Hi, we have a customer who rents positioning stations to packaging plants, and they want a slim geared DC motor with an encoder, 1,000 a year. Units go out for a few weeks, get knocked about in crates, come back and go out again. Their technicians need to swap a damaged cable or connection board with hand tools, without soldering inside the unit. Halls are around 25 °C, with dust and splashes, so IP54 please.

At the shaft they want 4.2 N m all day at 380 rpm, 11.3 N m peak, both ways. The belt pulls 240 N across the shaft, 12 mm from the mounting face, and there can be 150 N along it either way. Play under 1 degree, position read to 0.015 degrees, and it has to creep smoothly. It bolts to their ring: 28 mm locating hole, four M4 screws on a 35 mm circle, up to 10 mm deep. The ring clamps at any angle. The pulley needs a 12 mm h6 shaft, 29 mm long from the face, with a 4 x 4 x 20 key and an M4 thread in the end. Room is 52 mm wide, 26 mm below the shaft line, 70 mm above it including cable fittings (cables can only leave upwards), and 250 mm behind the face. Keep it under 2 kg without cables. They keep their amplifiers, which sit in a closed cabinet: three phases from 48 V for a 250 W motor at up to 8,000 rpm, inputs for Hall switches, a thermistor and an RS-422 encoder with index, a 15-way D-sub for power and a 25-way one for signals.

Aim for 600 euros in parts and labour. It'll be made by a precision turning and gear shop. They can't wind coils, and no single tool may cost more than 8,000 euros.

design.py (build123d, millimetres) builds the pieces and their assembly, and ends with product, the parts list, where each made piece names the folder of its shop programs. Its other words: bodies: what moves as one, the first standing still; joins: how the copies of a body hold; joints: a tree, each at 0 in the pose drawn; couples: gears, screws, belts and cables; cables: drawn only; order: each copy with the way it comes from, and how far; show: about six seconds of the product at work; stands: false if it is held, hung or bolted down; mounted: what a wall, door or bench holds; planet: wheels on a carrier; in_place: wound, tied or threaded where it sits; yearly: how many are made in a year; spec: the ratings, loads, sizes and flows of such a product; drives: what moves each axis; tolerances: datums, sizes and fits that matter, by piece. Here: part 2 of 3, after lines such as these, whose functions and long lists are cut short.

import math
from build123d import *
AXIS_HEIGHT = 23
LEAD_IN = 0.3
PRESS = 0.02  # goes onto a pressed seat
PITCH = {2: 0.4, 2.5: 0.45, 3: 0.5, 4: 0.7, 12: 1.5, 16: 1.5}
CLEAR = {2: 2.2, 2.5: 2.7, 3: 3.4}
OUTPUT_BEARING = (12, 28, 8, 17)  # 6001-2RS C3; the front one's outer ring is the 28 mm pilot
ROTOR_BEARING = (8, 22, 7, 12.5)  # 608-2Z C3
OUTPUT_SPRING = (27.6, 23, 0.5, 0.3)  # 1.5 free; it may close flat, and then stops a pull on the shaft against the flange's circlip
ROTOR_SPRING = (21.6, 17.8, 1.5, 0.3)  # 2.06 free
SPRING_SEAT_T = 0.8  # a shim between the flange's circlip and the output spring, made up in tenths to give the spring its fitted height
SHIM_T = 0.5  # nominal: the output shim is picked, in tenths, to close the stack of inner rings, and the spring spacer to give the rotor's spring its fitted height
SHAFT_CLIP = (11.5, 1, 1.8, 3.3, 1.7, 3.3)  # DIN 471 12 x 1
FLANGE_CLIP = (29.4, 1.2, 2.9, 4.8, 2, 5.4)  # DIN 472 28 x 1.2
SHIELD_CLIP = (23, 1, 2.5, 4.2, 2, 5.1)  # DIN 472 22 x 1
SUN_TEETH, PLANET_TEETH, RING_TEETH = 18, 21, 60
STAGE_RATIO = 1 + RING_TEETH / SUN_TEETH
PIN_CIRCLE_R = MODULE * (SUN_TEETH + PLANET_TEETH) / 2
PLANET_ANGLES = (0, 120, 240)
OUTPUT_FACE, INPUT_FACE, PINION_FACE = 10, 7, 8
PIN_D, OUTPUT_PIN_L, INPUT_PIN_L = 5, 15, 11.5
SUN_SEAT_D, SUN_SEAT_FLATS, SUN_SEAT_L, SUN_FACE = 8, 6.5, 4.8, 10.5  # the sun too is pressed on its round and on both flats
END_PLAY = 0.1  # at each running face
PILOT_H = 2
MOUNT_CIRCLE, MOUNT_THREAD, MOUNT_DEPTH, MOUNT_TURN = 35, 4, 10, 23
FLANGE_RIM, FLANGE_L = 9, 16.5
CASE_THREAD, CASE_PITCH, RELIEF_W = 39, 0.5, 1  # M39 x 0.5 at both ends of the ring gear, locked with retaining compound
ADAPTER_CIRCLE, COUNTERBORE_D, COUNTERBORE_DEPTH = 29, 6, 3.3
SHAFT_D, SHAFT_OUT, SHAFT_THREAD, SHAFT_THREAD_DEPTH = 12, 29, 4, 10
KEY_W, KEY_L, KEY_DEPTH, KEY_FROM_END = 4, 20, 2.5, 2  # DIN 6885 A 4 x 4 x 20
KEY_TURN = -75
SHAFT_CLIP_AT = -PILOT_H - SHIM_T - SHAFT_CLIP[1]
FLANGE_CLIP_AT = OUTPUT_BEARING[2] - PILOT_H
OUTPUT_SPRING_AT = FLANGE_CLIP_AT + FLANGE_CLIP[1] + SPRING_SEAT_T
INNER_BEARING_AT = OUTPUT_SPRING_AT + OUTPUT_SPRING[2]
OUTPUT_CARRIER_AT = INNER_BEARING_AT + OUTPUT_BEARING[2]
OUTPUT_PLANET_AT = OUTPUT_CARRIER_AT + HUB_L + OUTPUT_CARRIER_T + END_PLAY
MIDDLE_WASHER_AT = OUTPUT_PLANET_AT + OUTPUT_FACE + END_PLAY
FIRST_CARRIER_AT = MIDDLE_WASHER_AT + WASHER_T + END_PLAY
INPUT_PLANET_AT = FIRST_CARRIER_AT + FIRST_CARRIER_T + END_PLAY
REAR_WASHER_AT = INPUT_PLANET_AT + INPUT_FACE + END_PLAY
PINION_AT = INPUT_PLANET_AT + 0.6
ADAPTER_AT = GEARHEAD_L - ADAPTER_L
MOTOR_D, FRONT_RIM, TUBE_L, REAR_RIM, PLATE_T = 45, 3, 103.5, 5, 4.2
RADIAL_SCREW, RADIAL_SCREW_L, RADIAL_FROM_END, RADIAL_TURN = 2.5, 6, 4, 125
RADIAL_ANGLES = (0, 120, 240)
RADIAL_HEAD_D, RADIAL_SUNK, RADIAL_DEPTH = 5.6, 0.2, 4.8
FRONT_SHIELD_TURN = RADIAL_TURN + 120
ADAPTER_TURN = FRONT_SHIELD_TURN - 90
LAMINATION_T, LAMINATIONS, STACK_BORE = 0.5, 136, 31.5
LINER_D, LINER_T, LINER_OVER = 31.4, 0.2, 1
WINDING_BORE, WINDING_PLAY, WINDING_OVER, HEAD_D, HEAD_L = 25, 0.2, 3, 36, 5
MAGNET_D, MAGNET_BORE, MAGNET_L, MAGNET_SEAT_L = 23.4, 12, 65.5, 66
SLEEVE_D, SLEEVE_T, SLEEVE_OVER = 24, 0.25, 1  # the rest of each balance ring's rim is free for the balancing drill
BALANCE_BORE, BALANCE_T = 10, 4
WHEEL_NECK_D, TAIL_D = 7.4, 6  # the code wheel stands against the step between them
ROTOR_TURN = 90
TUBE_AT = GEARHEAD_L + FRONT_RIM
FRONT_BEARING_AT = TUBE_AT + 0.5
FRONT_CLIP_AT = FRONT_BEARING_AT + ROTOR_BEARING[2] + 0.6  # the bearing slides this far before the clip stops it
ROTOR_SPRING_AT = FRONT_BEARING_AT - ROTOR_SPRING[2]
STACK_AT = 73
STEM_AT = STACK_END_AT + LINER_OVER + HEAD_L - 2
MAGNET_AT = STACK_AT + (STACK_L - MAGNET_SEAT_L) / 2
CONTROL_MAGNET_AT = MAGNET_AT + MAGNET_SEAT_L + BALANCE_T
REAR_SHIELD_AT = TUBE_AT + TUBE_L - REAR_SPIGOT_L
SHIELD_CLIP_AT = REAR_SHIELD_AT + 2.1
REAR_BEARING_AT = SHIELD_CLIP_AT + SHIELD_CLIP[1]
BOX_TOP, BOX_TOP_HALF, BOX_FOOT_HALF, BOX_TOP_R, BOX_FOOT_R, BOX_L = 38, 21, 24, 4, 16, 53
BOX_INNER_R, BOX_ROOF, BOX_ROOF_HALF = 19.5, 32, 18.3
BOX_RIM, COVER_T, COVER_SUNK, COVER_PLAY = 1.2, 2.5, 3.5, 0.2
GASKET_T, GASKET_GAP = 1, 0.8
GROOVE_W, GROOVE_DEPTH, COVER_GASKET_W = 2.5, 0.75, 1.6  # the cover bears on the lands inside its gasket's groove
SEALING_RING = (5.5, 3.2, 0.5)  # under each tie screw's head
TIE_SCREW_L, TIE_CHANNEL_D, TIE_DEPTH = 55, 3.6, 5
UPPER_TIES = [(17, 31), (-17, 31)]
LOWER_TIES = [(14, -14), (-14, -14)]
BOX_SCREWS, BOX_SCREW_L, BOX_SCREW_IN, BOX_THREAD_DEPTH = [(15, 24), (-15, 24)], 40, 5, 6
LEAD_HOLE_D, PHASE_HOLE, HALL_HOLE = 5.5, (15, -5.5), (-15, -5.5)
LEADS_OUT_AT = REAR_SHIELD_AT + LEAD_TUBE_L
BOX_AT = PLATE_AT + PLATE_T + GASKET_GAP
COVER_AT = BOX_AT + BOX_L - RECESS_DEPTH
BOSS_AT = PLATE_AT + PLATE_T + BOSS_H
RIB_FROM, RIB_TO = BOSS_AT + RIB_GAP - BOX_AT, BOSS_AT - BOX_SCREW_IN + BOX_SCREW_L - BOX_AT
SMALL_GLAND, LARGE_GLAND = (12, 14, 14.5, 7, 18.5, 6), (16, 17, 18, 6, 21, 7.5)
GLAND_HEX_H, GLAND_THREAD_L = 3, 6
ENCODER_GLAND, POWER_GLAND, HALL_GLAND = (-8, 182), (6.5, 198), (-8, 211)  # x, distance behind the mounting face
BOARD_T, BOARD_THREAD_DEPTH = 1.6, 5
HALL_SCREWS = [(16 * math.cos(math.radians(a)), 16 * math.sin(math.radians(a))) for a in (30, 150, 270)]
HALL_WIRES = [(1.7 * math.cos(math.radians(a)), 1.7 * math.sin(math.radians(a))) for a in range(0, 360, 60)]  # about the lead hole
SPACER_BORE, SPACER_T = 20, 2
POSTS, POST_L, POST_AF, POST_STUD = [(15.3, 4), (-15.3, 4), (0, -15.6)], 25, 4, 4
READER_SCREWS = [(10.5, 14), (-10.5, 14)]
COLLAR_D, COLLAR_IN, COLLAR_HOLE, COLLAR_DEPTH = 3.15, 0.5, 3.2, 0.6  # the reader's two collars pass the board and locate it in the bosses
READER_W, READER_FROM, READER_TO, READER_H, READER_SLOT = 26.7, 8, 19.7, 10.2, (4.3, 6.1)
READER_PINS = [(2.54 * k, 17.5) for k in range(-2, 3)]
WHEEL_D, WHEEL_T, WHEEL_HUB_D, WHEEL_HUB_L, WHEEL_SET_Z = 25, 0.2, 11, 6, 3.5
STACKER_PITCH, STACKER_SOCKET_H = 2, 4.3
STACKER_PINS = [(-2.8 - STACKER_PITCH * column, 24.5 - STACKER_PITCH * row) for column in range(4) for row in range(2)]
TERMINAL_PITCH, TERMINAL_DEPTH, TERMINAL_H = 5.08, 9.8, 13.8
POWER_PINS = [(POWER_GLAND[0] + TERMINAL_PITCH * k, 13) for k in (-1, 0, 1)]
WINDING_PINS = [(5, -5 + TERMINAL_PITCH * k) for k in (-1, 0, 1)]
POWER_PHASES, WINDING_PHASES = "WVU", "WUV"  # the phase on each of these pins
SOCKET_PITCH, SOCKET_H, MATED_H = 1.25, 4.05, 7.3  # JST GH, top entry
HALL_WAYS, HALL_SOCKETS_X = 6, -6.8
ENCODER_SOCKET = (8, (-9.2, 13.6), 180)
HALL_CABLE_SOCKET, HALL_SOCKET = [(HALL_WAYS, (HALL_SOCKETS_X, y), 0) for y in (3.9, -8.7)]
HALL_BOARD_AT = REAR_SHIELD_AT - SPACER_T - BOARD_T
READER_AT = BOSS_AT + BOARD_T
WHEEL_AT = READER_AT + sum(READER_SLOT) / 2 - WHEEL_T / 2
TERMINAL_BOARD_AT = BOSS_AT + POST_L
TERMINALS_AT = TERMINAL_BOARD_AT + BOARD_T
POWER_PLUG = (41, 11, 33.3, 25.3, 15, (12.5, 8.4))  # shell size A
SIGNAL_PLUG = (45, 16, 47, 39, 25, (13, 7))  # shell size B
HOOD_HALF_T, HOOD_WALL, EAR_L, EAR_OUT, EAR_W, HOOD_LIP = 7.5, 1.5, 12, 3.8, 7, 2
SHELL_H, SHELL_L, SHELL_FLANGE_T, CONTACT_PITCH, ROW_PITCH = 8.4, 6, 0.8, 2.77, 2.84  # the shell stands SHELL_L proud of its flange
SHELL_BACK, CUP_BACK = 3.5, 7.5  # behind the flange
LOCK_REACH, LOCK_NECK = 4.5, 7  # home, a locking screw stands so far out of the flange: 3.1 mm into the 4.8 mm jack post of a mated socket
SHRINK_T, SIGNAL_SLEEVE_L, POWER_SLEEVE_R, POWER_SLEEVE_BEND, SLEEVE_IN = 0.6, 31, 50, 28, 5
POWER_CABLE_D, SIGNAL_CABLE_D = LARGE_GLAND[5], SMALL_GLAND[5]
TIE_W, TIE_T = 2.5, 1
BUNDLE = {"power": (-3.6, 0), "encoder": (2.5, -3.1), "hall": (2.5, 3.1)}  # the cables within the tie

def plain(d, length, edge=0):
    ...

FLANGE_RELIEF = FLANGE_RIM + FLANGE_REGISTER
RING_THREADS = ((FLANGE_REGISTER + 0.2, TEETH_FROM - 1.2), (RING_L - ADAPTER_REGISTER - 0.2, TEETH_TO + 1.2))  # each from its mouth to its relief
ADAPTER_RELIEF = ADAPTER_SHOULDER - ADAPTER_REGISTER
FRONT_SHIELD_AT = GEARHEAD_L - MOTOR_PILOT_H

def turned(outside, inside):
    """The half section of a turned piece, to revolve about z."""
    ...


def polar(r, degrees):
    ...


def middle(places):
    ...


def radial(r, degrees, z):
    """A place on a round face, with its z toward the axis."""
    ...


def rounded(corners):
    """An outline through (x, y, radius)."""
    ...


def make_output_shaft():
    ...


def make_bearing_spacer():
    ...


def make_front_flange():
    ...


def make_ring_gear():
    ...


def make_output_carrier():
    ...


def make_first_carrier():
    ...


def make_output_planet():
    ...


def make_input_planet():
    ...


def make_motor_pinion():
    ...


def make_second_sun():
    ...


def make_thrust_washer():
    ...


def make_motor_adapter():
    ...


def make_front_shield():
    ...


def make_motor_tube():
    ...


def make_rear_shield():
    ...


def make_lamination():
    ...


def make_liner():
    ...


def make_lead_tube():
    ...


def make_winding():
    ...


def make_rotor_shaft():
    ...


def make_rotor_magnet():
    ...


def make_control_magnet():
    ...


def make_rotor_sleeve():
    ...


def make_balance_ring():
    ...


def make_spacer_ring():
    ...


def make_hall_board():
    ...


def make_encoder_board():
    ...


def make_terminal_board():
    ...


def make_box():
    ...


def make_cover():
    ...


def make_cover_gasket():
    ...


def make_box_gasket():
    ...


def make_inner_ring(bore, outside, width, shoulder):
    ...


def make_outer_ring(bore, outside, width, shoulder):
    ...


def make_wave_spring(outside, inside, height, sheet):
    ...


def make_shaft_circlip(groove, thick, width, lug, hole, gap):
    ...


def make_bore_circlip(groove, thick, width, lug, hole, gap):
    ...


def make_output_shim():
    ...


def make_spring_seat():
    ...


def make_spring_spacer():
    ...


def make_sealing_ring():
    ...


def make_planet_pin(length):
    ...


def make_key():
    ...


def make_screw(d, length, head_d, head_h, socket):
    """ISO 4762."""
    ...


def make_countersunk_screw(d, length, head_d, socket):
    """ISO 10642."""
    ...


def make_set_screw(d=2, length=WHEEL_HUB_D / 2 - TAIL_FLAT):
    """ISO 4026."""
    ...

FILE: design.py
def make_standoff():
    with BuildPart() as post:
        with BuildSketch():
            RegularPolygon(POST_AF / 2, 6, major_radius=False)
        extrude(amount=POST_L)
        Cylinder(1, POST_STUD, align=(Align.CENTER, Align.CENTER, Align.MAX))
        with Locations((0, 0, POST_L)):
            Hole(1, depth=6)
    return post.part


def make_encoder_reader():
    with BuildPart() as reader:
        with BuildSketch():
            with Locations((0, (READER_FROM + READER_TO) / 2)):
                RectangleRounded(READER_W, READER_TO - READER_FROM, 1)
            with Locations(*READER_SCREWS):
                Circle(CLEAR[2] / 2, mode=Mode.SUBTRACT)
        extrude(amount=READER_H)
        with BuildSketch():
            with Locations(*READER_SCREWS):
                Circle(COLLAR_D / 2)
                Circle(CLEAR[2] / 2, mode=Mode.SUBTRACT)
        extrude(amount=-BOARD_T - COLLAR_IN)
        with BuildSketch(Plane.XY.offset(READER_SLOT[0])):  # the wheel runs between lamp and detector
            Circle(WHEEL_D / 2 + 0.8)
        extrude(amount=READER_SLOT[1] - READER_SLOT[0], mode=Mode.SUBTRACT)
        with Locations(*READER_PINS):
            Cylinder(0.3, 3, align=(Align.CENTER, Align.CENTER, Align.MAX))
    return reader.part


def make_code_wheel():
    with BuildPart() as wheel:
        revolve(turned([(WHEEL_D, 0), (WHEEL_D, WHEEL_T), (WHEEL_HUB_D, WHEEL_T), (WHEEL_HUB_D, WHEEL_HUB_L, LEAD_IN)], plain(TAIL_D, WHEEL_HUB_L, 0.2)), Axis.Z)
        with Locations(radial(WHEEL_HUB_D / 2, 0, WHEEL_SET_Z)):
            Cylinder(1, WHEEL_HUB_D / 2 + 1, mode=Mode.SUBTRACT)
    return wheel.part


def make_terminal_block(poles=3, pitch=TERMINAL_PITCH, depth=TERMINAL_DEPTH, height=TERMINAL_H):
    """Stands on the board with its pins along x; the wires come in from +y."""
    with BuildPart() as block:
        with BuildSketch(Plane.YZ):
            Polygon((-depth / 2, 0), (depth / 2, 0), (depth / 2, 0.65 * height), (0.3 * depth, height), (-0.4 * depth, height), (-depth / 2, 0.65 * height), align=None)
        extrude(amount=poles * pitch / 2 + 0.1, both=True)
        with GridLocations(pitch, 1, poles, 1):
            Cylinder(0.4, 3.5, align=(Align.CENTER, Align.CENTER, Align.MAX))
            with Locations((0, depth / 2, 0.35 * height)):
                Box(0.7 * pitch, depth, 0.35 * height, mode=Mode.SUBTRACT)
            with Locations((0, 0, height)):
                Cylinder(0.38 * pitch, 2, mode=Mode.SUBTRACT)
                Box(0.7 * pitch, 0.12 * pitch, 3.2, mode=Mode.SUBTRACT)
    return block.part


def socket_width(ways):
    return (ways - 1) * SOCKET_PITCH + 4.5


def make_socket(ways):
    """Stands on the board with its row along x; the latch, and so the key, is on +y."""
    with BuildPart() as socket:
        with Locations((0, 0.4, 0)):
            Box(socket_width(ways), 4.25, SOCKET_H, align=(Align.CENTER, Align.CENTER, Align.MIN))
        with Locations((0, -1.15, MATED_H - 5.7)):
            Box(socket_width(ways) - 2, 2.8, SOCKET_H, align=(Align.CENTER, Align.MIN, Align.MIN), mode=Mode.SUBTRACT)
            Box(4, 4, SOCKET_H, align=(Align.CENTER, Align.MIN, Align.MIN), mode=Mode.SUBTRACT)
    return socket.part


def socket_ways(ways):
    return [((k - (ways - 1) / 2) * SOCKET_PITCH, 0) for k in range(ways)]


def make_socket_plug(ways):
    with BuildPart() as plug:
        with Locations((0, -1.15, MATED_H)):
            Box(socket_width(ways) - 2 + PRESS, 2.8, 5.7, align=(Align.CENTER, Align.MIN, Align.MAX))
            Box(3.8, 3.6, 5.7, align=(Align.CENTER, Align.MIN, Align.MAX))
        with Locations(*[(x, y, MATED_H) for x, y in socket_ways(ways)]):
            Box(1, 1.6, 3, mode=Mode.SUBTRACT)
    return plug.part


def stacker_body():
    with BuildSketch() as body:
        with Locations(middle(STACKER_PINS)):
            Rectangle(4 * STACKER_PITCH, 2 * STACKER_PITCH)
    return body.sketch


def make_stacker():
    """Stands on the encoder board, and reaches 3 mm into its socket under the terminal board."""
    reach = POST_L - BOARD_T - STACKER_SOCKET_H
    with BuildPart() as stacker:
        with BuildSketch(Plane.XY, Plane.XY.offset(reach - 2)):
            add(stacker_body())
        extrude(amount=1.5)
        with BuildSketch(Plane.XY.offset(-BOARD_T - 1)):
            with Locations(*STACKER_PINS):
                Circle(0.25)
        extrude(amount=BOARD_T + 1 + reach + 3)
    return stacker.part


def make_stacker_socket():
    with BuildPart() as socket:
        extrude(stacker_body(), amount=-STACKER_SOCKET_H)
        with Locations(*[Plane((x, y, -STACKER_SOCKET_H), z_dir=(0, 0, -1)) for x, y in STACKER_PINS]):
            CounterSinkHole(0.25, 0.65, depth=3.6, counter_sink_angle=90)
        with Locations(*STACKER_PINS):
            Cylinder(0.25, BOARD_T + 1, align=(Align.CENTER, Align.CENTER, Align.MIN))
    return socket.part


def make_gland_body(thread, body_af, cap_af, cap_from, height, cable):
    top = height - 5
    with BuildPart() as body:
        revolve(turned([(body_af / 0.87, 0, 0.3), (body_af / 0.87, GLAND_HEX_H, 0.9)], plain(0, GLAND_HEX_H)), Axis.Z)
        with BuildSketch():
            RegularPolygon(body_af / 2, 6, major_radius=False)
        extrude(amount=GLAND_HEX_H, mode=Mode.INTERSECT)
        crests = [(thread - 1.2 * (k % 2), GLAND_HEX_H + 0.75 * k) for k in range(int((cap_from - GLAND_HEX_H) / 0.75) // 2 * 2 + 1)]
        revolve(turned([(thread, -GLAND_THREAD_L, 0.7), *crests, (thread, top)], [(0, -GLAND_THREAD_L), (0, top)]), Axis.Z)
        revolve(turned([(cable + 1.4, -GLAND_THREAD_L), (cable + 1.4, cap_from), (cable + 3, cap_from), (cable + 3, top)], [(0, -GLAND_THREAD_L), (0, top)]), Axis.Z, mode=Mode.SUBTRACT)
    return body.part


def make_gland_seal(thread, body_af, cap_af, cap_from, height, cable):
    with BuildPart() as seal:
        revolve(turned([(cable + 3, cap_from), (cable + 3, height - 1), (cable + 2, height - 1), (cable + 2, height + 0.3, 0.3)], [(cable, cap_from), (cable, height + 0.3)]), Axis.Z)
    return seal.part


def make_gland_cap(thread, body_af, cap_af, cap_from, height, cable):
    corner = cap_af / 0.87
    with BuildPart() as cap:
        revolve(turned([(corner, cap_from, 0.9), (corner, height - 4), (cap_af - 0.4, height - 2.6), (cap_af - 1.6, height - 0.9), (cap_af - 4, height)],
                       [(thread, cap_from), (thread, height - 4), (cable + 3, height - 3), (cable + 3, height - 1), (cable + 2, height - 1), (cable + 2, height)]), Axis.Z)
        with BuildSketch():
            RegularPolygon(cap_af / 2, 6, major_radius=False)
        extrude(amount=height, mode=Mode.INTERSECT)
    return cap.part


# A plug has its origin in the middle of its cable entry, x toward the contacts, and its hood parts at z = 0.
def hood_screws(rear):
    return [(3.5, side * (rear - 3.2)) for side in (-1, 1)]


def make_hood_half(length, rear, centres, shell, contacts, entry, heads):
    ear = centres / 2 + EAR_OUT
    waist = ear - EAR_W
    side = [(0, rear, 1.5), (length - 20, waist, 3), (length - 15.5, ear, 1), (length, ear, 0.8), (length, waist - 6, 0), (length + HOOD_LIP, waist - 6, 0.8)]
    room = [(2.5, rear - 6.4, 0), (7.5, rear - 6.4, 0), (7.5, rear - 1, 0), (length - 20, waist - HOOD_WALL, 0), (length - 7, waist - HOOD_WALL, 0)]
    with BuildPart() as half:
        extrude(rounded([(x, -y, r) for x, y, r in side] + side[::-1]), amount=HOOD_HALF_T)
        fillet(half.faces().sort_by(Axis.Z)[-1].edges(), 0.6)
        chamfer(half.faces().sort_by(Axis.Z)[0].edges(), 0.15)
        extrude(rounded([(x, -y, r) for x, y, r in room] + room[::-1]), amount=HOOD_HALF_T - HOOD_WALL, mode=Mode.SUBTRACT)
        with BuildSketch(Plane.YZ):  # the entry grips the sleeved cable
            SlotOverall(*entry)
        extrude(amount=8, mode=Mode.SUBTRACT)
        with Locations((length - 7.5, 0, 0)):  # mouth
            Box(12, shell + 2.6, SHELL_H + 2.6, align=(Align.MIN, Align.CENTER, Align.CENTER), mode=Mode.SUBTRACT)
        with Locations((length, 0, 0)):  # the shell's flange lies on the ears, under the lip
            Box(SHELL_FLANGE_T, centres + 6, 12.6, align=(Align.MIN, Align.CENTER, Align.CENTER), mode=Mode.SUBTRACT)
        for way in (-1, 1):
            with Locations((length - EAR_L, way * (waist + EAR_W / 2 + 0.5), 0)):  # bay of the locking screw's head
                Box(8, EAR_W + 1, 11, align=(Align.MAX, Align.CENTER, Align.CENTER), mode=Mode.SUBTRACT)
            with Locations((length - EAR_L / 2 - 1, way * (waist + EAR_W / 2 + 0.5), HOOD_HALF_T)):  # sunk panel and window of the ear
                Box(9, EAR_W + 1, 2, mode=Mode.SUBTRACT)
            with Locations((length - EAR_L / 2 - 1, way * centres / 2, 0)):
                Box(5, 3.4, 2 * HOOD_HALF_T, mode=Mode.SUBTRACT)
                Cylinder(1.15, EAR_L, rotation=(0, 90, 0), mode=Mode.SUBTRACT)
            with Locations((length - 2, way * centres / 2, 0)):
                Cylinder(1.5, 6, rotation=(0, 90, 0), mode=Mode.SUBTRACT)
        with Locations(*[(x, y, HOOD_HALF_T) for x, y in hood_screws(rear)]):
            if heads:
                CounterSinkHole(1.1, 2.24 + 0.3, counter_sink_angle=90)
            else:
                Hole(1)
    return half.part


def d_shape(width, height, corner):
    with BuildSketch() as outline:
        Trapezoid(width + 0.4 * corner, height, 80)
        fillet(outline.vertices(), corner)
    return outline.sketch


def contact_places(contacts):
    return [((k - (count - 1) / 2) * CONTACT_PITCH, way * ROW_PITCH / 2) for count, way in ((contacts // 2 + 1, -1), (contacts // 2, 1)) for k in range(count)]


def make_plug_shell(length, rear, centres, shell, contacts, entry):
    with BuildPart() as body:
        with BuildSketch(Plane.YZ.offset(length)):
            RectangleRounded(centres + 6, 12.5, 1)
            with Locations((-centres / 2, 0), (centres / 2, 0)):
                Circle(1.55, mode=Mode.SUBTRACT)
        extrude(amount=SHELL_FLANGE_T)
        with BuildSketch(Plane.YZ.offset(length - SHELL_BACK)):
            add(d_shape(shell + 0.8, SHELL_H + 0.8, 2.9))
        extrude(amount=SHELL_BACK + SHELL_FLANGE_T + SHELL_L)
        with BuildSketch(Plane.YZ.offset(length - SHELL_BACK)):
            add(d_shape(shell, SHELL_H, 2.5))
        extrude(amount=SHELL_BACK + SHELL_FLANGE_T + SHELL_L, mode=Mode.SUBTRACT)
    return body.part


def make_plug_insulator(length, rear, centres, shell, contacts, entry):
    with BuildPart() as body:
        with BuildSketch(Plane.YZ.offset(length - SHELL_BACK - 1)):
            add(d_shape(shell, SHELL_H, 2.5))
            with Locations(*contact_places(contacts)):
                Circle(0.5, mode=Mode.SUBTRACT)
        extrude(amount=SHELL_BACK + 1 + SHELL_FLANGE_T)
    return body.part


def make_plug_contacts(length, rear, centres, shell, contacts, entry):
    with BuildPart() as pins:
        with BuildSketch(Plane.YZ.offset(length - CUP_BACK)):
            with Locations(*contact_places(contacts)):
                Circle(0.5)
        extrude(amount=CUP_BACK + SHELL_FLANGE_T + SHELL_L - 0.5)
    return pins.part


def make_locking_screw():
    """4-40 UNC, captive in the hood's ear by its neck; unplugged, it slides back until its tip is flush with the flange."""
    tip = -EAR_L - SHELL_FLANGE_T - LOCK_REACH
    with BuildPart() as screw:
        revolve(turned([(2.84, tip, 0.3), (2.84, -LOCK_NECK), (2.2, -LOCK_NECK), (2.2, 0), (5, 0), (5, 3, 0.6)], [(0, tip), (0, 3)]), Axis.Z)
        with Locations((0, 0, 3)):
            Box(6, 0.8, 2, mode=Mode.SUBTRACT)
    return screw.part


def make_signal_sleeve():
    with BuildPart() as sleeve:
        with BuildSketch(Plane.YZ.offset(-SIGNAL_SLEEVE_L)):
            SlotCenterToCenter(SIGNAL_CABLE_D, SIGNAL_CABLE_D + 2 * SHRINK_T)
            SlotCenterToCenter(SIGNAL_CABLE_D, SIGNAL_CABLE_D, mode=Mode.SUBTRACT)
        extrude(amount=SIGNAL_SLEEVE_L + SLEEVE_IN)
    return sleeve.part


def make_power_sleeve():
    with BuildPart() as sleeve:
        with BuildLine():
            Line((SLEEVE_IN, 0), (0, 0))
            JernArc((0, 0), (-1, 0), POWER_SLEEVE_R, POWER_SLEEVE_BEND)
        with BuildSketch(Plane.YZ.offset(SLEEVE_IN)):
            Circle(POWER_CABLE_D / 2 + SHRINK_T)
            Circle(POWER_CABLE_D / 2, mode=Mode.SUBTRACT)
        sweep()
    return sleeve.part


def make_cable_tie():
    r = POWER_CABLE_D / 2 - BUNDLE["power"][0] - 0.2
    with BuildPart() as tie:
        with BuildSketch():
            Circle(r + TIE_T)
            Circle(r, mode=Mode.SUBTRACT)
        extrude(amount=TIE_W / 2, both=True)
        with BuildSketch():
            with PolarLocations(r + 2.2, 1, start_angle=205):
                RectangleRounded(3.6, 4.4, 0.8)
        extrude(amount=2.1, both=True)
    return tie.part


# Where things stand
MAIN_AXIS = Location(Plane((0, 0, AXIS_HEIGHT), x_dir=(-1, 0, 0), z_dir=(0, 1, 0)))
FACING_FRONT = Rot(0, 180, 0)
SIGNAL_PLUG_PLACE = Pos(-110.5, 85, HOOD_HALF_T) * Rot(0, 0, 21.5)
POWER_PLUG_HEADING = Pos(-117, 160, 18) * Rot(0, 0, 67) * Rot(0, -7, 0)
POWER_PLUG_PLACE = POWER_PLUG_HEADING * Rot(119, 0, 0)
TIE_PLACE = Pos(-4, 197, 106) * Rot(6, -14, 0)


def at(station, turn=0, xy=(0, 0)):
    return MAIN_AXIS * Pos(*xy, station) * Rot(0, 0, turn)


def on_roof(gland, turn):
    return Pos(-gland[0], gland[1], AXIS_HEIGHT + BOX_TOP) * Rot(0, 0, turn)


def planet_places(station):
    return [at(station, xy=polar(PIN_CIRCLE_R, KEY_TURN + a), turn=KEY_TURN + a) for a in PLANET_ANGLES]


def socket_place(ways, xy, turn):
    return at(TERMINALS_AT, turn, xy)


def radial_places(station):
    return [MAIN_AXIS * radial(MOTOR_D / 2 - RADIAL_SUNK, RADIAL_TURN + a, station) * Rot(180, 0, 0) for a in RADIAL_ANGLES]


def locking_places(place, plug):
    return [place * Location((plug[0] - EAR_L - LOCK_REACH, side * plug[2] / 2, 0), (0, -90, 0)) for side in (-1, 1)]


def hood_screw_places(place, plug):
    return [place * Pos(x, y, HOOD_HALF_T - 0.3) for x, y in hood_screws(plug[1])]


SMALL_GLAND_PLACES = [on_roof(ENCODER_GLAND, 40), on_roof(HALL_GLAND, 15)]
LARGE_GLAND_PLACE = on_roof(POWER_GLAND, 50)

if __name__ == "__main__":
    output_inner, output_outer = make_inner_ring(*OUTPUT_BEARING), make_outer_ring(*OUTPUT_BEARING)
    rotor_inner, rotor_outer = make_inner_ring(*ROTOR_BEARING), make_outer_ring(*ROTOR_BEARING)
    output_planet, input_planet, washer = make_output_planet(), make_input_planet(), make_thrust_washer()
    output_pin, input_pin = make_planet_pin(OUTPUT_PIN_L), make_planet_pin(INPUT_PIN_L)
    lamination, balance_ring, standoff = make_lamination(), make_balance_ring(), make_standoff()
    sealing_ring, terminal = make_sealing_ring(), make_terminal_block()
    hall_socket, hall_plug = make_socket(HALL_WAYS), make_socket_plug(HALL_WAYS)
    adapter_screw, box_screw, tie_screw = (make_screw(3, length, 5.5, 3, 2.5) for length in (12, BOX_SCREW_L, TIE_SCREW_L))
    board_screw, reader_screw = make_screw(2, 6, 3.8, 2, 1.5), make_screw(2, 16, 3.8, 2, 1.5)
    hall_screw, shield_clip = make_screw(2, 8, 3.8, 2, 1.5), make_bore_circlip(*SHIELD_CLIP)
    radial_screw = make_countersunk_screw(RADIAL_SCREW, RADIAL_SCREW_L, RADIAL_HEAD_D, 1.5)
    hood_screw, locking_screw = make_countersunk_screw(2, 12, 4.48, 1.3), make_locking_screw()
    small_body, small_seal, small_cap = make_gland_body(*SMALL_GLAND), make_gland_seal(*SMALL_GLAND), make_gland_cap(*SMALL_GLAND)
    assembly = Compound(children=[
        at(0, MOUNT_TURN) * make_front_flange(),  # Front flange-1
        at(-SHAFT_OUT, KEY_TURN) * make_output_shaft(),  # Output shaft-1
        at(KEY_FROM_END + KEY_L / 2 - SHAFT_OUT, KEY_TURN) * Location((SHAFT_D / 2 - KEY_DEPTH, 0, 0), (0, 90, 0)) * make_key(),  # Key-1
        at(SHAFT_CLIP_AT, 15) * make_shaft_circlip(*SHAFT_CLIP),  # Shaft circlip-1
        at(-PILOT_H - SHIM_T) * make_output_shim(),  # Output shim-1
        *[at(s) * output_inner for s in (-PILOT_H, INNER_BEARING_AT)],  # Output bearing inner ring
        *[at(s) * output_outer for s in (-PILOT_H, INNER_BEARING_AT)],  # Output bearing outer ring
        at(FLANGE_CLIP_AT) * make_bore_circlip(*FLANGE_CLIP),  # Flange circlip-1
        at(FLANGE_CLIP_AT) * make_bearing_spacer(),  # Bearing spacer-1
        at(OUTPUT_SPRING_AT - SPRING_SEAT_T) * make_spring_seat(),  # Spring seat-1
        at(OUTPUT_SPRING_AT, 30) * make_wave_spring(*OUTPUT_SPRING),  # Output wave spring-1
        at(FLANGE_RIM, KEY_TURN) * make_ring_gear(),  # Ring gear-1
        at(OUTPUT_CARRIER_AT, KEY_TURN) * make_output_carrier(),  # Output carrier-1
        *[place * output_pin for place in planet_places(OUTPUT_PLANET_AT + OUTPUT_FACE - END_PLAY - OUTPUT_PIN_L)],  # Output planet pin
        *[place * output_planet for place in planet_places(OUTPUT_PLANET_AT)],  # Output planet
        *[at(s) * washer for s in (MIDDLE_WASHER_AT, REAR_WASHER_AT)],  # Thrust washer
        at(FIRST_CARRIER_AT - SUN_FACE, KEY_TURN) * make_second_sun(),  # Second sun-1
        at(FIRST_CARRIER_AT, KEY_TURN) * make_first_carrier(),  # First carrier-1
        *[place * input_pin for place in planet_places(INPUT_PLANET_AT + INPUT_FACE - END_PLAY - INPUT_PIN_L)],  # Input planet pin
        *[place * input_planet for place in planet_places(INPUT_PLANET_AT)],  # Input planet
        at(PINION_AT, KEY_TURN) * make_motor_pinion(),  # Motor pinion-1
        at(ADAPTER_AT, ADAPTER_TURN) * make_motor_adapter(),  # Motor adapter-1
        *[at(ADAPTER_AT + COUNTERBORE_DEPTH, xy=polar(ADAPTER_CIRCLE / 2, ADAPTER_TURN + a)) * FACING_FRONT * adapter_screw for a in range(45, 360, 90)],  # Adapter screw
        at(FRONT_SHIELD_AT, FRONT_SHIELD_TURN) * make_front_shield(),  # Front shield-1
        at(ROTOR_SPRING_AT - SHIM_T) * make_spring_spacer(),  # Spring spacer-1
        at(ROTOR_SPRING_AT) * make_wave_spring(*ROTOR_SPRING),  # Rotor wave spring-1
        *[at(s) * rotor_inner for s in (FRONT_BEARING_AT, REAR_BEARING_AT)],  # Rotor bearing inner ring
        *[at(s) * rotor_outer for s in (FRONT_BEARING_AT, REAR_BEARING_AT)],  # Rotor bearing outer ring
        *[at(s) * shield_clip for s in (FRONT_CLIP_AT, SHIELD_CLIP_AT)],  # Shield circlip
        at(TUBE_AT, RADIAL_TURN) * make_motor_tube(),  # Motor tube-1
        *[place * radial_screw for place in radial_places(TUBE_AT + RADIAL_FROM_END)],  # Front tube screw
        *[place * radial_screw for place in radial_places(TUBE_AT + TUBE_L - RADIAL_FROM_END)],  # Rear tube screw
        *[at(STACK_AT + k * LAMINATION_T) * lamination for k in range(LAMINATIONS)],  # Stator lamination
        at(STACK_AT - LINER_OVER) * make_liner(),  # Liner-1
        at(STACK_AT - WINDING_OVER) * make_winding(),  # Stator winding-1
        at(PINION_AT, ROTOR_TURN) * make_rotor_shaft(),  # Rotor shaft-1
        at(MAGNET_AT, ROTOR_TURN) * make_rotor_magnet(),  # Rotor magnet-1
        *[at(s) * balance_ring for s in (MAGNET_AT - BALANCE_T, MAGNET_AT + MAGNET_SEAT_L)],  # Balance ring
        at(MAGNET_AT - SLEEVE_OVER) * make_rotor_sleeve(),  # Rotor sleeve-1
        at(CONTROL_MAGNET_AT, ROTOR_TURN) * make_control_magnet(),  # Control magnet-1
        at(REAR_SHIELD_AT) * make_rear_shield(),  # Rear shield-1
        at(REAR_SHIELD_AT, xy=HALL_HOLE) * make_lead_tube(),  # Lead tube-1
        at(REAR_SHIELD_AT - SPACER_T) * make_spacer_ring(),  # Spacer ring-1
        at(HALL_BOARD_AT + BOARD_T) * FACING_FRONT * make_hall_board(),  # Hall board-1
        *[at(HALL_BOARD_AT, xy=xy) * FACING_FRONT * hall_screw for xy in HALL_SCREWS],  # Hall board screw
        at(READER_AT) * FACING_FRONT * make_encoder_board(),  # Encoder board-1
        at(READER_AT) * make_encoder_reader(),  # Encoder reader-1
        at(READER_AT) * make_stacker(),  # Board stacker-1
        *[at(READER_AT + READER_H, xy=xy) * reader_screw for xy in READER_SCREWS],  # Reader screw
        at(WHEEL_AT, ROTOR_TURN) * make_code_wheel(),  # Encoder wheel-1
        at(WHEEL_AT, ROTOR_TURN) * radial(WHEEL_HUB_D / 2, 0, WHEEL_SET_Z) * Rot(180, 0, 0) * make_set_screw(),  # Wheel set screw-1

        *[at(BOSS_AT, xy=xy) * standoff for xy in POSTS],  # Standoff
        at(TERMINAL_BOARD_AT) * make_terminal_board(),  # Terminal board-1
        at(TERMINAL_BOARD_AT) * make_stacker_socket(),  # Stacker socket-1
        *[at(TERMINALS_AT, xy=xy) * board_screw for xy in POSTS],  # Terminal board screw
        at(TERMINALS_AT, xy=middle(POWER_PINS)) * terminal,  # Power terminal-1
        at(TERMINALS_AT, -90, middle(WINDING_PINS)) * terminal,  # Winding terminal-1
        socket_place(*ENCODER_SOCKET) * make_socket(ENCODER_SOCKET[0]),  # Encoder socket-1
        socket_place(*ENCODER_SOCKET) * make_socket_plug(ENCODER_SOCKET[0]),  # Encoder plug-1
        *[socket_place(*socket) * hall_socket for socket in (HALL_SOCKET, HALL_CABLE_SOCKET)],  # Hall socket
        *[socket_place(*socket) * hall_plug for socket in (HALL_SOCKET, HALL_CABLE_SOCKET)],  # Hall plug
        at(BOX_AT - (GASKET_GAP + GASKET_T) / 2) * make_box_gasket(),  # Box gasket-1
        at(BOX_AT) * make_box(),  # Box-1
        *[at(BOX_AT + RIB_TO, xy=xy) * box_screw for xy in BOX_SCREWS],  # Box screw
        at(COVER_AT - (GROOVE_DEPTH + GASKET_T) / 2) * make_cover_gasket(),  # Cover gasket-1
        at(COVER_AT) * make_cover(),  # Cover-1
        *[at(COVER_AT + COVER_T, xy=xy) * sealing_ring for xy in UPPER_TIES + LOWER_TIES],  # Sealing ring
        *[at(COVER_AT + COVER_T + SEALING_RING[2], xy=xy) * tie_screw for xy in UPPER_TIES + LOWER_TIES],  # Tie screw
        *[place * small_body for place in SMALL_GLAND_PLACES],  # Small gland body
        *[place * small_seal for place in SMALL_GLAND_PLACES],  # Small gland seal
        *[place * small_cap for place in SMALL_GLAND_PLACES],  # Small gland cap
        LARGE_GLAND_PLACE * make_gland_body(*LARGE_GLAND),  # Large gland body-1
        LARGE_GLAND_PLACE * make_gland_seal(*LARGE_GLAND),  # Large gland seal-1
        LARGE_GLAND_PLACE * make_gland_cap(*LARGE_GLAND),  # Large gland cap-1
        TIE_PLACE * make_cable_tie(),  # Cable tie-1
        SIGNAL_PLUG_PLACE * Rot(180, 0, 0) * make_hood_half(*SIGNAL_PLUG, heads=False),  # Signal plug lower hood-1
        SIGNAL_PLUG_PLACE * make_hood_half(*SIGNAL_PLUG, heads=True),  # Signal plug upper hood-1
        SIGNAL_PLUG_PLACE * make_plug_shell(*SIGNAL_PLUG),  # Signal plug shell-1
        SIGNAL_PLUG_PLACE * make_plug_insulator(*SIGNAL_PLUG),  # Signal plug insulator-1
        SIGNAL_PLUG_PLACE * make_plug_contacts(*SIGNAL_PLUG),  # Signal plug contacts-1
        SIGNAL_PLUG_PLACE * make_signal_sleeve(),  # Signal sleeve-1
        POWER_PLUG_PLACE * Rot(180, 0, 0) * make_hood_half(*POWER_PLUG, heads=False),  # Power plug lower hood-1
        POWER_PLUG_PLACE * make_hood_half(*POWER_PLUG, heads=True),  # Power plug upper hood-1
        POWER_PLUG_PLACE * make_plug_shell(*POWER_PLUG),  # Power plug shell-1
        POWER_PLUG_PLACE * make_plug_insulator(*POWER_PLUG),  # Power plug insulator-1
        POWER_PLUG_PLACE * make_plug_contacts(*POWER_PLUG),  # Power plug contacts-1
        POWER_PLUG_HEADING * make_power_sleeve(),  # Power sleeve-1
        *[place * hood_screw for place in hood_screw_places(SIGNAL_PLUG_PLACE, SIGNAL_PLUG) + hood_screw_places(POWER_PLUG_PLACE, POWER_PLUG)],  # Hood screw
        *[place * locking_screw for place in locking_places(SIGNAL_PLUG_PLACE, SIGNAL_PLUG) + locking_places(POWER_PLUG_PLACE, POWER_PLUG)],  # Locking screw
    ])


# The product
def made(name, material, finish, **more):
    return {name: {"folder": name.lower().replace(" ", "_"), "material": material, "finish": finish, **more}}


def bought(name, sold_as, material=None, finish=None, grams=None, **more):
    given = {"material": material, "finish": finish, "grams": grams}
    return {name: {"bought": sold_as, **{k: v for k, v in given.items() if v}, **more}}


def thread(male, d, pitch, start, end):
    return {"male": male, "d": d, "pitch": pitch, "from": list(start), "to": list(end)}


def copies(name, count, first=1):
    return [f"{name}-{k}" for k in range(first, first + count)]


def spot(place, x=0, y=0, z=0):
    return [round(v, 2) for v in (place * Pos(x, y, z)).position]


def way(place, x=0, y=0, z=0):
    return [round(v, 4) for v in (place * Pos(x, y, z)).position - place.position]


def cable(d, finish, *stations):
    """A station is (point, direction), or a point alone, where the cable heads from the one before to the one after."""
    points = [Vector(*(s[0] if len(s) == 2 else s)) for s in stations]
    ways = [s[1] if len(s) == 2 else (points[k + 1] - points[k]).normalized() + (points[k] - points[k - 1]).normalized() for k, s in enumerate(stations)]
    return {"d": d, "finish": finish, "through": [["frame", list(p), list(Vector(w).normalized())] for p, w in zip(points, ways)]}


def put(names, source=None, travel=0):
    names = [names] if isinstance(names, str) else names
    return {"put": names, "from": list(source), "travel": travel} if source else {"put": names}


def greased(step, grams, where):
    return {**step, "grease": f"{grams} g {where}: {GREASE}"}


def hinge(name, on, place):
    return {"name": name, "type": "hinge", "on": on, "moves": name, "at": spot(place), "axis": [0, 1, 0]}


FRONT, REAR, UP, DOWN = (0, -1, 0), (0, 1, 0), (0, 0, 1), (0, 0, -1)
GREY, CORES = "#55565a plastic", [f"#{colour} plastic" for colour in ("7a3b1e", "202020", "8a8a8a", "c0281e", "2040a0", "2e7d32", "d8c020", "e8e8e8")]
CORE_D = 0.9
PHASE_CORES = dict(zip("UVW", CORES))  # brown, black and grey, in the power cable and at the winding alike
ENCODER_CORES = [(k, k - 3.5, k % 2 - 0.5) for k in range(ENCODER_SOCKET[0])]  # number, place in the row, side
HALL_WIRE_ORDER = (0, 1, 2, 4, 5, 3)  # the holes of the Hall board, as they follow in the plug
ENTRIES_AT, PLUGS_AT = TERMINALS_AT + 0.35 * TERMINAL_H, TERMINALS_AT + MATED_H
JACKET_END = BOX_ROOF + 1  # height above the axis at which the jackets are stripped


def through_gland(gland, height):
    return [(spot(at(gland[1]), gland[0], y), UP) for y in (JACKET_END, BOX_TOP + height)]


def through_tie(name):
    return (spot(TIE_PLACE, *BUNDLE[name]), way(TIE_PLACE, z=1))


def into_signal_plug(side):
    return [(spot(SIGNAL_PLUG_PLACE, x, side * SIGNAL_CABLE_D / 2), way(SIGNAL_PLUG_PLACE, x=1)) for x in (-SIGNAL_SLEEVE_L, 10)]


def into_power_plug():
    bends = [POWER_PLUG_HEADING * Pos(0, -POWER_SLEEVE_R) * Rot(0, 0, a) * Pos(0, POWER_SLEEVE_R) for a in (POWER_SLEEVE_BEND, 0)]
    return [(spot(place), way(place, x=1)) for place in (*bends, POWER_PLUG_HEADING * Pos(10, 0))]


def to_contact(d, finish, place, plug, start, contact):
    along = way(place, x=1)
    return cable(d, finish, (spot(place, 10, *start), along), (spot(place, plug[0] - CUP_BACK, *contact_places(plug[4])[contact]), along))


def inside(x, y, station):
    return spot(at(station), x, y)


def plug_ways(ways, xy, turn):
    """Where the cores enter a plug on the terminal board, from left to right."""
    return [(xy[0] + x, xy[1]) for x, _ in socket_ways(ways)]


def curl_into_plug(x, y, r):
    return [(inside(x, y + r, PLUGS_AT + r), DOWN), (inside(x, y, PLUGS_AT), FRONT), (inside(x, y, PLUGS_AT - 1.5), FRONT)]


def motor_leads():
    """The leads of the winding and of the Hall board pass the rear shield, the code wheel and the terminal board's edge, and turn in on its rear face."""
    found, bend, inward = [], 5.5, way(MAIN_AXIS, x=-1)
    for k, (x, y) in enumerate(WINDING_PINS):
        lane, mouth = [c + v for c, v in zip(PHASE_HOLE, polar(1.25, -60 - 120 * k))], x + TERMINAL_DEPTH / 2
        run = [(inside(*lane, s), REAR) for s in (STEM_AT, LEADS_OUT_AT)]
        found.append(cable(1.8, PHASE_CORES[WINDING_PHASES[k]], *run, (inside(mouth + bend, y, ENTRIES_AT - bend), REAR), *[(inside(v, y, ENTRIES_AT), inward) for v in (mouth, x + 2)]))
    for finish, wire, end in zip(CORES, HALL_WIRE_ORDER, plug_ways(*HALL_SOCKET)):
        lane = [c + v for c, v in zip(HALL_HOLE, HALL_WIRES[wire])]
        past = (lane[0] - 1, lane[1])
        run = [(inside(*xy, s), REAR) for xy, s in ((lane, HALL_BOARD_AT + BOARD_T), (lane, LEADS_OUT_AT), (past, TERMINAL_BOARD_AT), (past, PLUGS_AT))]
        crest = inside(*middle([past, end]), PLUGS_AT + math.dist(past, end) / 2)
        found.append(cable(0.8, finish, *run, crest, *[(inside(*end, s), FRONT) for s in (PLUGS_AT, PLUGS_AT - 1.5)]))
    return found


def box_cores():
    """From the glands to the terminal board. The signal cores end in loops under the cover, which give their plugs room to be drawn."""
    found = []
    for k, (x, y) in enumerate(POWER_PINS):
        across, along = polar(1.5, 210 - 120 * k)
        found.append(cable(2, PHASE_CORES[POWER_PHASES[k]], (inside(POWER_GLAND[0] + across, JACKET_END, POWER_GLAND[1] + along), DOWN), (inside(x, y + 2, ENTRIES_AT), DOWN)))
    for k, (x, y) in enumerate(plug_ways(*HALL_CABLE_SOCKET)):
        start = inside(HALL_GLAND[0] + CORE_D * (k - 2.5), JACKET_END, HALL_GLAND[1])
        found.append(cable(CORE_D, CORES[k], (start, DOWN), (inside(x, JACKET_END - 11, PLUGS_AT + 6), DOWN), *curl_into_plug(x, y, 6)))
    for (k, n, side), (x, y) in zip(ENCODER_CORES, plug_ways(*ENCODER_SOCKET)):
        start = inside(ENCODER_GLAND[0] + 0.6 * n, JACKET_END, ENCODER_GLAND[1] + side)
        under_roof = [(inside(ENCODER_GLAND[0] + n + aside, JACKET_END - 3.8, s), REAR) for aside, s in ((0, ENCODER_GLAND[1] + 4.5), (2.5, TERMINAL_BOARD_AT))]
        past_rib = (inside(x + 2, y + 8, PLUGS_AT + 1), (0.3, 1, -1))
        found.append(cable(CORE_D, CORES[k], (start, DOWN), *under_roof, past_rib, *curl_into_plug(x, y, 3.2)))
    return found


def phase_links():
    """Bare wire joins the five solder cups of each phase in the power plug."""
    cups = [Vector(*spot(POWER_PLUG_PLACE, POWER_PLUG[0] - CUP_BACK + 0.5, *place)) for place in sorted(contact_places(POWER_PLUG[4]))]
    return [cable(0.8, "tin", (a, b - a), (b, b - a)) for k, (a, b) in enumerate(zip(cups, cups[1:]), 1) if k % 5]


LAMINATION_COPIES = copies("Stator lamination", LAMINATIONS)
ON_TERMINAL_BOARD = ["Encoder socket-1", *copies("Hall socket", 2), "Power terminal-1", "Winding terminal-1"]
SIGNAL_HOOD, POWER_HOOD = "D-sub metal hood, shell size B, with cable grip", "D-sub metal hood, shell size A, with cable grip"
SIGNAL_INSERT, POWER_INSERT = "D-sub plug 25 ways, solder cups, 5 A a contact", "D-sub plug 15 ways, solder cups, 5 A a contact"
SMALL_GLAND_NAME, LARGE_GLAND_NAME = "EMC cable gland M12 x 1.5, plated brass, for 6 mm", "EMC cable gland M16 x 1.5, plated brass, for 7.5 mm"
OUTPUT_SUFFIX, ROTOR_SUFFIX = "2RS C3", "2Z C3"  # rubbing seals at the output, against dust and splashes
ENCODER_NAME = "optical encoder, reader and code wheel, 500 lines, 2 channels and index, 5 V, -40 to 100 C"
TERMINAL_NAME = "terminal block, 3 poles, pcb 5.08 mm, 1.5 mm2, 400 V, 17.5 A"
GREASE = "synthetic gear grease, lithium complex with EP additives, NLGI 2, -40 to 150 C"
MOTOR_TORQUE, MOTOR_RPM, EFFICIENCY, PEAK_TORQUE = 0.31, 8000, 0.81, 11.3
SUPPLY_VOLTS, MOTOR_AMPS = 48, (6.5, 15.3)  # rated, peak; the winding gives 49 mN m an ampere, which leaves the amplifier a reserve of voltage at full speed


def gland_pieces(size, name, gland, grams):
    return {**bought(f"{size} gland body", name, "brass", "nickel-plated", grams[0], threads=[thread(True, gland[0], PITCH[gland[0]], (0, 0, 0), (0, 0, -GLAND_THREAD_L))]),
            **bought(f"{size} gland seal", name, "rubber", "black rubber", grams[1]), **bought(f"{size} gland cap", name, "brass", "nickel-plated", grams[2])}


def plug_pieces(kind, hood, insert, plug, grams):
    tapped_holes = [thread(False, 2, PITCH[2], (x, y, 0), (x, y, HOOD_HALF_T)) for x, y in hood_screws(plug[1])]
    return {**bought(f"{kind} plug lower hood", hood, "zinc", "nickel-plated", grams[0], threads=tapped_holes), **bought(f"{kind} plug upper hood", hood, "zinc", "nickel-plated", grams[0]),
            **bought(f"{kind} plug shell", insert, "steel", "tin", grams[1]), **bought(f"{kind} plug insulator", insert, "PBT", "#7d8a3a plastic", grams[2]),
            **bought(f"{kind} plug contacts", insert, "brass", "gold", grams[3]), **bought(f"{kind} sleeve", "heat-shrink sleeve, polyolefin, 2 to 1", "rubber", "black rubber", 1)}


def plug_steps(kind, place, first):
    top = way(place, z=1)
    insert = [put([f"{kind} plug {part}-1" for part in ("shell", "insulator", "contacts")]), put(copies("Locking screw", 2, first), way(place, x=-1), 6)]
    return [{"group": f"{kind} insert", "steps": insert}, put(f"{kind} plug lower hood-1", way(place, z=-1), 10), put(f"@{kind} insert", top, 15),
            put(f"{kind} sleeve-1", top, 15),  # shrunk onto its cable beforehand and laid in with it
            put(f"{kind} plug upper hood-1", top, 15), put(copies("Hood screw", 2, first), top, 15)]


def carrier_fits(length, seat_d):
    pins = [{"at": [*polar(PIN_CIRCLE_R, a), length / 2], "size": "H6", "position": 0.03} for a in PLANET_ANGLES]
    return {"features": pins + fits((seat_d, length / 2, "JS6"))["features"]}


def fits(*features):
    """Round faces as (diameter, z, band), each taken on its side away from keyway and flats."""
    return {"features": [{"at": [-d / 2, 0, z], "size": band, "ra": 0.8 if band.isupper() else 0.4} for d, z, band in features]}


def bearing(kind, k):
    return [f"{kind} bearing inner ring-{k}", f"{kind} bearing outer ring-{k}"]


product = {
    "name": "Servo gearmotor, 42 mm planetary gearhead on a brushless motor with encoder",
    "yearly": 1000,
    "pieces": {
        **made("Front flange", "aluminium 6061-T6", "aluminium", threads=[thread(True, CASE_THREAD, CASE_PITCH, (0, 0, FLANGE_RELIEF + RELIEF_W), (0, 0, FLANGE_L))]),
        **made("Output shaft", "stainless steel 420", "stainless steel", set=True),
        **made("Ring gear", "case-hardening steel 16MnCr5", "#1a1b1e blackened steel", threads=[thread(False, CASE_THREAD, CASE_PITCH, (0, 0, a), (0, 0, b)) for a, b in RING_THREADS]),
        **made("Output carrier", "alloy steel 42CrMo4", "steel"),
        **made("First carrier", "alloy steel 42CrMo4", "steel"),
        **made("Output planet", "case-hardening steel 16MnCr5", "steel"),
        **made("Input planet", "case-hardening steel 16MnCr5", "steel"),
        **made("Second sun", "case-hardening steel 16MnCr5", "steel"),
        **made("Motor pinion", "case-hardening steel 16MnCr5", "steel"),
        **made("Thrust washer", "spring steel", "steel"),
        **made("Motor adapter", "aluminium 6061-T6", "aluminium", threads=[thread(True, CASE_THREAD, CASE_PITCH, (0, 0, 0), (0, 0, ADAPTER_RELIEF - RELIEF_W))]),
        **made("Front shield", "aluminium 6061-T6", "aluminium"),
        **made("Motor tube", "aluminium 6061-T6", "black anodised"),
        **made("Rear shield", "aluminium 6061-T6", "#a4a3a1 matt aluminium"),
        **made("Stator lamination", "electrical steel M400-50A", "steel"),
        **made("Liner", "PET", "#e8d9a8 plastic"),
        **made("Lead tube", "PET", "#e8d9a8 plastic"),
        **made("Rotor shaft", "stainless steel 420", "stainless steel"),
        **made("Rotor sleeve", "stainless steel 304", "stainless steel"),
        **made("Balance ring", "brass C360", "brass"),
        **made("Spacer ring", "PBT-GF30", "black plastic"),
        **made("Hall board", "FR4", "green"),
        **made("Encoder board", "FR4", "green"),
        **made("Terminal board", "FR4", "green"),
        **made("Box", "aluminium 6063-T6", "#a4a3a1 matt aluminium"),
        **made("Cover", "aluminium 5052-H32", "#a4a3a1 matt aluminium"),
        **made("Box gasket", "rubber NBR", "black rubber"),
        **made("Cover gasket", "rubber NBR", "black rubber"),
        **made("Bearing spacer", "free-cutting steel 11SMnPb30", "steel"),
        **bought("Key", "parallel key DIN6885 A 4 x 4 x 20, steel C45", "steel C45", "bright steel", 2.4),
        **bought("Shaft circlip", "shaft circlip DIN 471 12 x 1, groove 11.5 x 1.1", "spring steel", "blackened spring steel", 0.5),
        **bought("Flange circlip", "bore circlip DIN 472 28 x 1.2, groove 29.4 x 1.3", "spring steel", "blackened spring steel", 1.8),
        **bought("Shield circlip", "bore circlip DIN 472 22 x 1, groove 23 x 1.1", "spring steel", "blackened spring steel", 1),
        **bought("Output shim", "shim ring 12 x 18 x 0.5, steel, DIN 988", "steel", "steel", 0.55),
        **bought("Spring seat", "shim ring 20 x 28 x 0.8, steel, DIN 988, made up in tenths to suit", "steel", "steel", 1.87),
        **bought("Spring spacer", "shim ring 15 x 21 x 0.5, steel, DIN 988, made up in tenths to suit", "steel", "steel", 0.67),
        **bought("Sealing ring", "flat sealing ring 3.2 x 5.5 x 0.5, soft aluminium, for M3", "aluminium", "aluminium", 0.02),
        **bought("Output wave spring", "wave spring washer, three low waves, 27.6 x 23 x 0.3, 1.5 free, 20 N at 0.5", "spring steel", "bright steel", 0.43, flexible=True),
        **bought("Rotor wave spring", "wave spring washer for bearing 608, 21.6 x 17.8 x 0.3, 30 N", "spring steel", "bright steel", 0.28, flexible=True),
        # All four bearings are ordered with C3 clearance: the k5 seats would close a normal one
        **bought("Output bearing inner ring", "BEARING 6001", suffix=OUTPUT_SUFFIX), **bought("Output bearing outer ring", "BEARING 6001", suffix=OUTPUT_SUFFIX),
        **bought("Rotor bearing inner ring", "BEARING 608", suffix=ROTOR_SUFFIX), **bought("Rotor bearing outer ring", "BEARING 608", suffix=ROTOR_SUFFIX),
        **bought("Output planet pin", f"ground zirconia dowel pin {PIN_D} m6 x {OUTPUT_PIN_L}", "zirconia ceramic", "white ceramic", 1.8),
        **bought("Input planet pin", f"ground zirconia dowel pin {PIN_D} m6 x {INPUT_PIN_L}", "zirconia ceramic", "white ceramic", 1.4),
        **bought("Stator winding", "self-supporting slotless stator winding with lead stem, three-phase brushless motor 48 V 250 W, 0.31 N m, 8000 rpm, in star, 29 turns a phase", "copper", "copper", 135),
        **bought("Rotor magnet", f"ring magnet {MAGNET_D} x {MAGNET_BORE} x {MAGNET_L}, D bore, magnetised across, square to its flat, neodymium N30UH", "neodymium magnet", "nickel", 157),
        **bought("Control magnet", "ring magnet 20 x 10 x 5, D bore, magnetised across, square to its flat, neodymium N30UH", "neodymium magnet", "nickel", 8.8),
        # The screws of motor and box go in with thread locker; the glands and the two upper tie screws, whose holes run through, with thread sealant
        # Both shields' spigots and the adapter's rear face get a film of sealant as they are fitted
        **bought("Adapter screw", "ISO4762 M3x12"), **bought("Box screw", f"ISO4762 M3x{BOX_SCREW_L}"), **bought("Tie screw", f"ISO4762 M3x{TIE_SCREW_L}", finish="zinc steel"),
        **bought("Front tube screw", "ISO10642 M2.5x6", finish="blackened steel"), **bought("Rear tube screw", "ISO10642 M2.5x6", finish="zinc steel"),
        **bought("Hall board screw", "ISO4762 M2x8"), **bought("Terminal board screw", "ISO4762 M2x6"), **bought("Reader screw", "ISO4762 M2x16"),
        **bought("Wheel set screw", "ISO4026 M2x3"), **bought("Hood screw", "ISO10642 M2x12", finish="zinc steel"),
        **bought("Standoff", f"male-female hexagon standoff M2 x {POST_L} + {POST_STUD}, 4 across flats, brass", "brass", "brass", 2.9,
                 threads=[thread(True, 2, PITCH[2], (0, 0, 0), (0, 0, -POST_STUD)), thread(False, 2, PITCH[2], (0, 0, POST_L), (0, 0, POST_L - 6))]),
        **bought("Encoder reader", ENCODER_NAME, "PBT", "black plastic", 4),
        **bought("Encoder wheel", ENCODER_NAME, "stainless steel", "stainless steel", 3.7, threads=[thread(False, 2, PITCH[2], (WHEEL_HUB_D / 2, 0, WHEEL_SET_Z), (TAIL_D / 2, 0, WHEEL_SET_Z))]),
        **bought("Encoder socket", "JST GH socket, 8 ways, top entry, 105 C", "PA9T", "#e8e0c8 plastic", 0.3), **bought("Encoder plug", "JST GH plug, 8 ways, keyed, 105 C", "PBT", "white plastic", 0.2),
        **bought("Hall socket", "JST GH socket, 6 ways, top entry, 105 C", "PA9T", "#e8e0c8 plastic", 0.2), **bought("Hall plug", "JST GH plug, 6 ways, keyed, 105 C", "PBT", "white plastic", 0.15),
        **bought("Board stacker", "board stacker, pin header 2x4, 2 mm pitch, 125 C", "LCP", "black plastic", 0.55),
        **bought("Stacker socket", "pin header, female 2x4, 2 mm pitch, 4.3 mm high, 125 C", "LCP", "black plastic", 0.25),
        **bought("Power terminal", TERMINAL_NAME, "PA66", "green plastic", 4.2), **bought("Winding terminal", TERMINAL_NAME, "PA66", "green plastic", 4.2),
        **gland_pieces("Small", SMALL_GLAND_NAME, SMALL_GLAND, (8.7, 0.4, 5.7)), **gland_pieces("Large", LARGE_GLAND_NAME, LARGE_GLAND, (15, 0.8, 9.7)),
        **plug_pieces("Signal", SIGNAL_HOOD, SIGNAL_INSERT, SIGNAL_PLUG, (38, 6, 3, 2.5)), **plug_pieces("Power", POWER_HOOD, POWER_INSERT, POWER_PLUG, (27, 4, 2, 1.5)),
        **bought("Locking screw", "D-sub locking screw 4-40 UNC, captive", "steel", "nickel-plated", 1),
        **bought("Cable tie", "cable tie 2.5 x 100, nylon, 80 N", "PA66", "black plastic", 0.3, flexible=True),
    },
    "bodies": {
        "frame": ["Front flange-1"],
        "output": ["Output shaft-1", "Key-1", "Shaft circlip-1", "Output shim-1", "Bearing spacer-1", "Output carrier-1", *copies("Output bearing inner ring", 2), *copies("Output planet pin", 3)],
        **{f"output planet {k}": [f"Output planet-{k}"] for k in (1, 2, 3)},
        "first carrier": ["First carrier-1", "Second sun-1", *copies("Input planet pin", 3)],
        **{f"input planet {k}": [f"Input planet-{k}"] for k in (1, 2, 3)},
        "rotor": ["Rotor shaft-1", "Rotor magnet-1", "Rotor sleeve-1", "Control magnet-1", "Motor pinion-1", "Encoder wheel-1", "Wheel set screw-1",
                  *copies("Balance ring", 2), *copies("Rotor bearing inner ring", 2)],
    },
    "joins": [
        *[[name, "Output shaft-1", "press"] for name in ("Key-1", "Output carrier-1", *copies("Output bearing inner ring", 2))],
        ["Output shaft-1", "Output carrier-1", "stake"],
        ["Output bearing outer ring-1", "Front flange-1", "press"], ["Rotor bearing outer ring-2", "Rear shield-1", "glue"],
        ["Front flange-1", "Ring gear-1", "glue"], ["Motor adapter-1", "Ring gear-1", "glue"],  # both fine threads are drawn up to 30 N m, with retaining compound; split clamps hold the ring and the rims
        ["Shaft circlip-1", "Output shaft-1", "snap"], ["Flange circlip-1", "Front flange-1", "snap"],
        ["Shield circlip-1", "Front shield-1", "snap"], ["Shield circlip-2", "Rear shield-1", "snap"],
        *[[name, "Output carrier-1", "press"] for name in copies("Output planet pin", 3)],
        *[[name, "First carrier-1", "press"] for name in ("Second sun-1", *copies("Input planet pin", 3))],
        *[[name, "Rotor shaft-1", "press"] for name in ("Motor pinion-1", *copies("Balance ring", 2), *copies("Rotor bearing inner ring", 2))],
        ["Rotor magnet-1", "Rotor shaft-1", "glue"], ["Control magnet-1", "Rotor shaft-1", "glue"], ["Rotor sleeve-1", "Rotor magnet-1", "glue"],
        *[[name, before, "glue"] for before, name in zip(LAMINATION_COPIES, LAMINATION_COPIES[1:])],  # by the bonding varnish of the strip
        *[[name, "Motor tube-1", "glue"] for name in LAMINATION_COPIES],
        ["Liner-1", LAMINATION_COPIES[0], "glue"], ["Liner-1", LAMINATION_COPIES[-1], "glue"], ["Stator winding-1", "Liner-1", "glue"],
        ["Lead tube-1", "Rear shield-1", "glue"],
        *[[name, "Terminal board-1", "solder"] for name in (*ON_TERMINAL_BOARD, "Stacker socket-1")],
        *[[name, "Encoder board-1", "solder"] for name in ("Encoder reader-1", "Board stacker-1")],
        *[[f"{kind} plug-{k}", f"{kind} socket-{k}", "press"] for kind, k in (("Encoder", 1), ("Hall", 1), ("Hall", 2))],  # each has a latch too
    ],
    "joints": [
        hinge("output", "frame", at(INNER_BEARING_AT)),
        *[hinge(f"output planet {k}", "output", place) for k, place in enumerate(planet_places(OUTPUT_PLANET_AT + OUTPUT_FACE / 2), 1)],
        hinge("first carrier", "frame", at(FIRST_CARRIER_AT)),  # it has no bearing: its planets and its sun centre it
        *[hinge(f"input planet {k}", "first carrier", place) for k, place in enumerate(planet_places(INPUT_PLANET_AT + INPUT_FACE / 2), 1)],
        hinge("rotor", "frame", at(REAR_BEARING_AT)),
    ],
    "couples": [
        *[{"follows": f"output planet {k}", "drive": "output", "ratio": -RING_TEETH / PLANET_TEETH, "between": [f"Output planet-{k}", "Ring gear-1"], "planet": True} for k in (1, 2, 3)],
        {"follows": "first carrier", "drive": "output", "ratio": STAGE_RATIO, "between": ["Second sun-1", "Output planet-1"], "planet": True},
        *[{"follows": f"input planet {k}", "drive": "first carrier", "ratio": -RING_TEETH / PLANET_TEETH, "between": [f"Input planet-{k}", "Ring gear-1"], "planet": True} for k in (1, 2, 3)],
        {"follows": "rotor", "drive": "first carrier", "ratio": STAGE_RATIO, "between": ["Motor pinion-1", "Input planet-1"], "planet": True},
    ],
    # Duty: rated torque at full speed loses 68 W, and asks for a mounting that brings the whole to 1 K/W (93 C in a 25 C room). In free air, rated torque
    # lasts up to 3800 rpm. The amplifier reads the thermistor beside the winding's head, and takes the torque off at 100 C
    "drives": [{"joint": "output", "by": ["Stator winding-1", "Rotor magnet-1"], "rated": round(MOTOR_TORQUE * STAGE_RATIO**2 * EFFICIENCY, 1), "peak": PEAK_TORQUE,
                "speed": round(6 * MOTOR_RPM / STAGE_RATIO**2), "brake": False}],
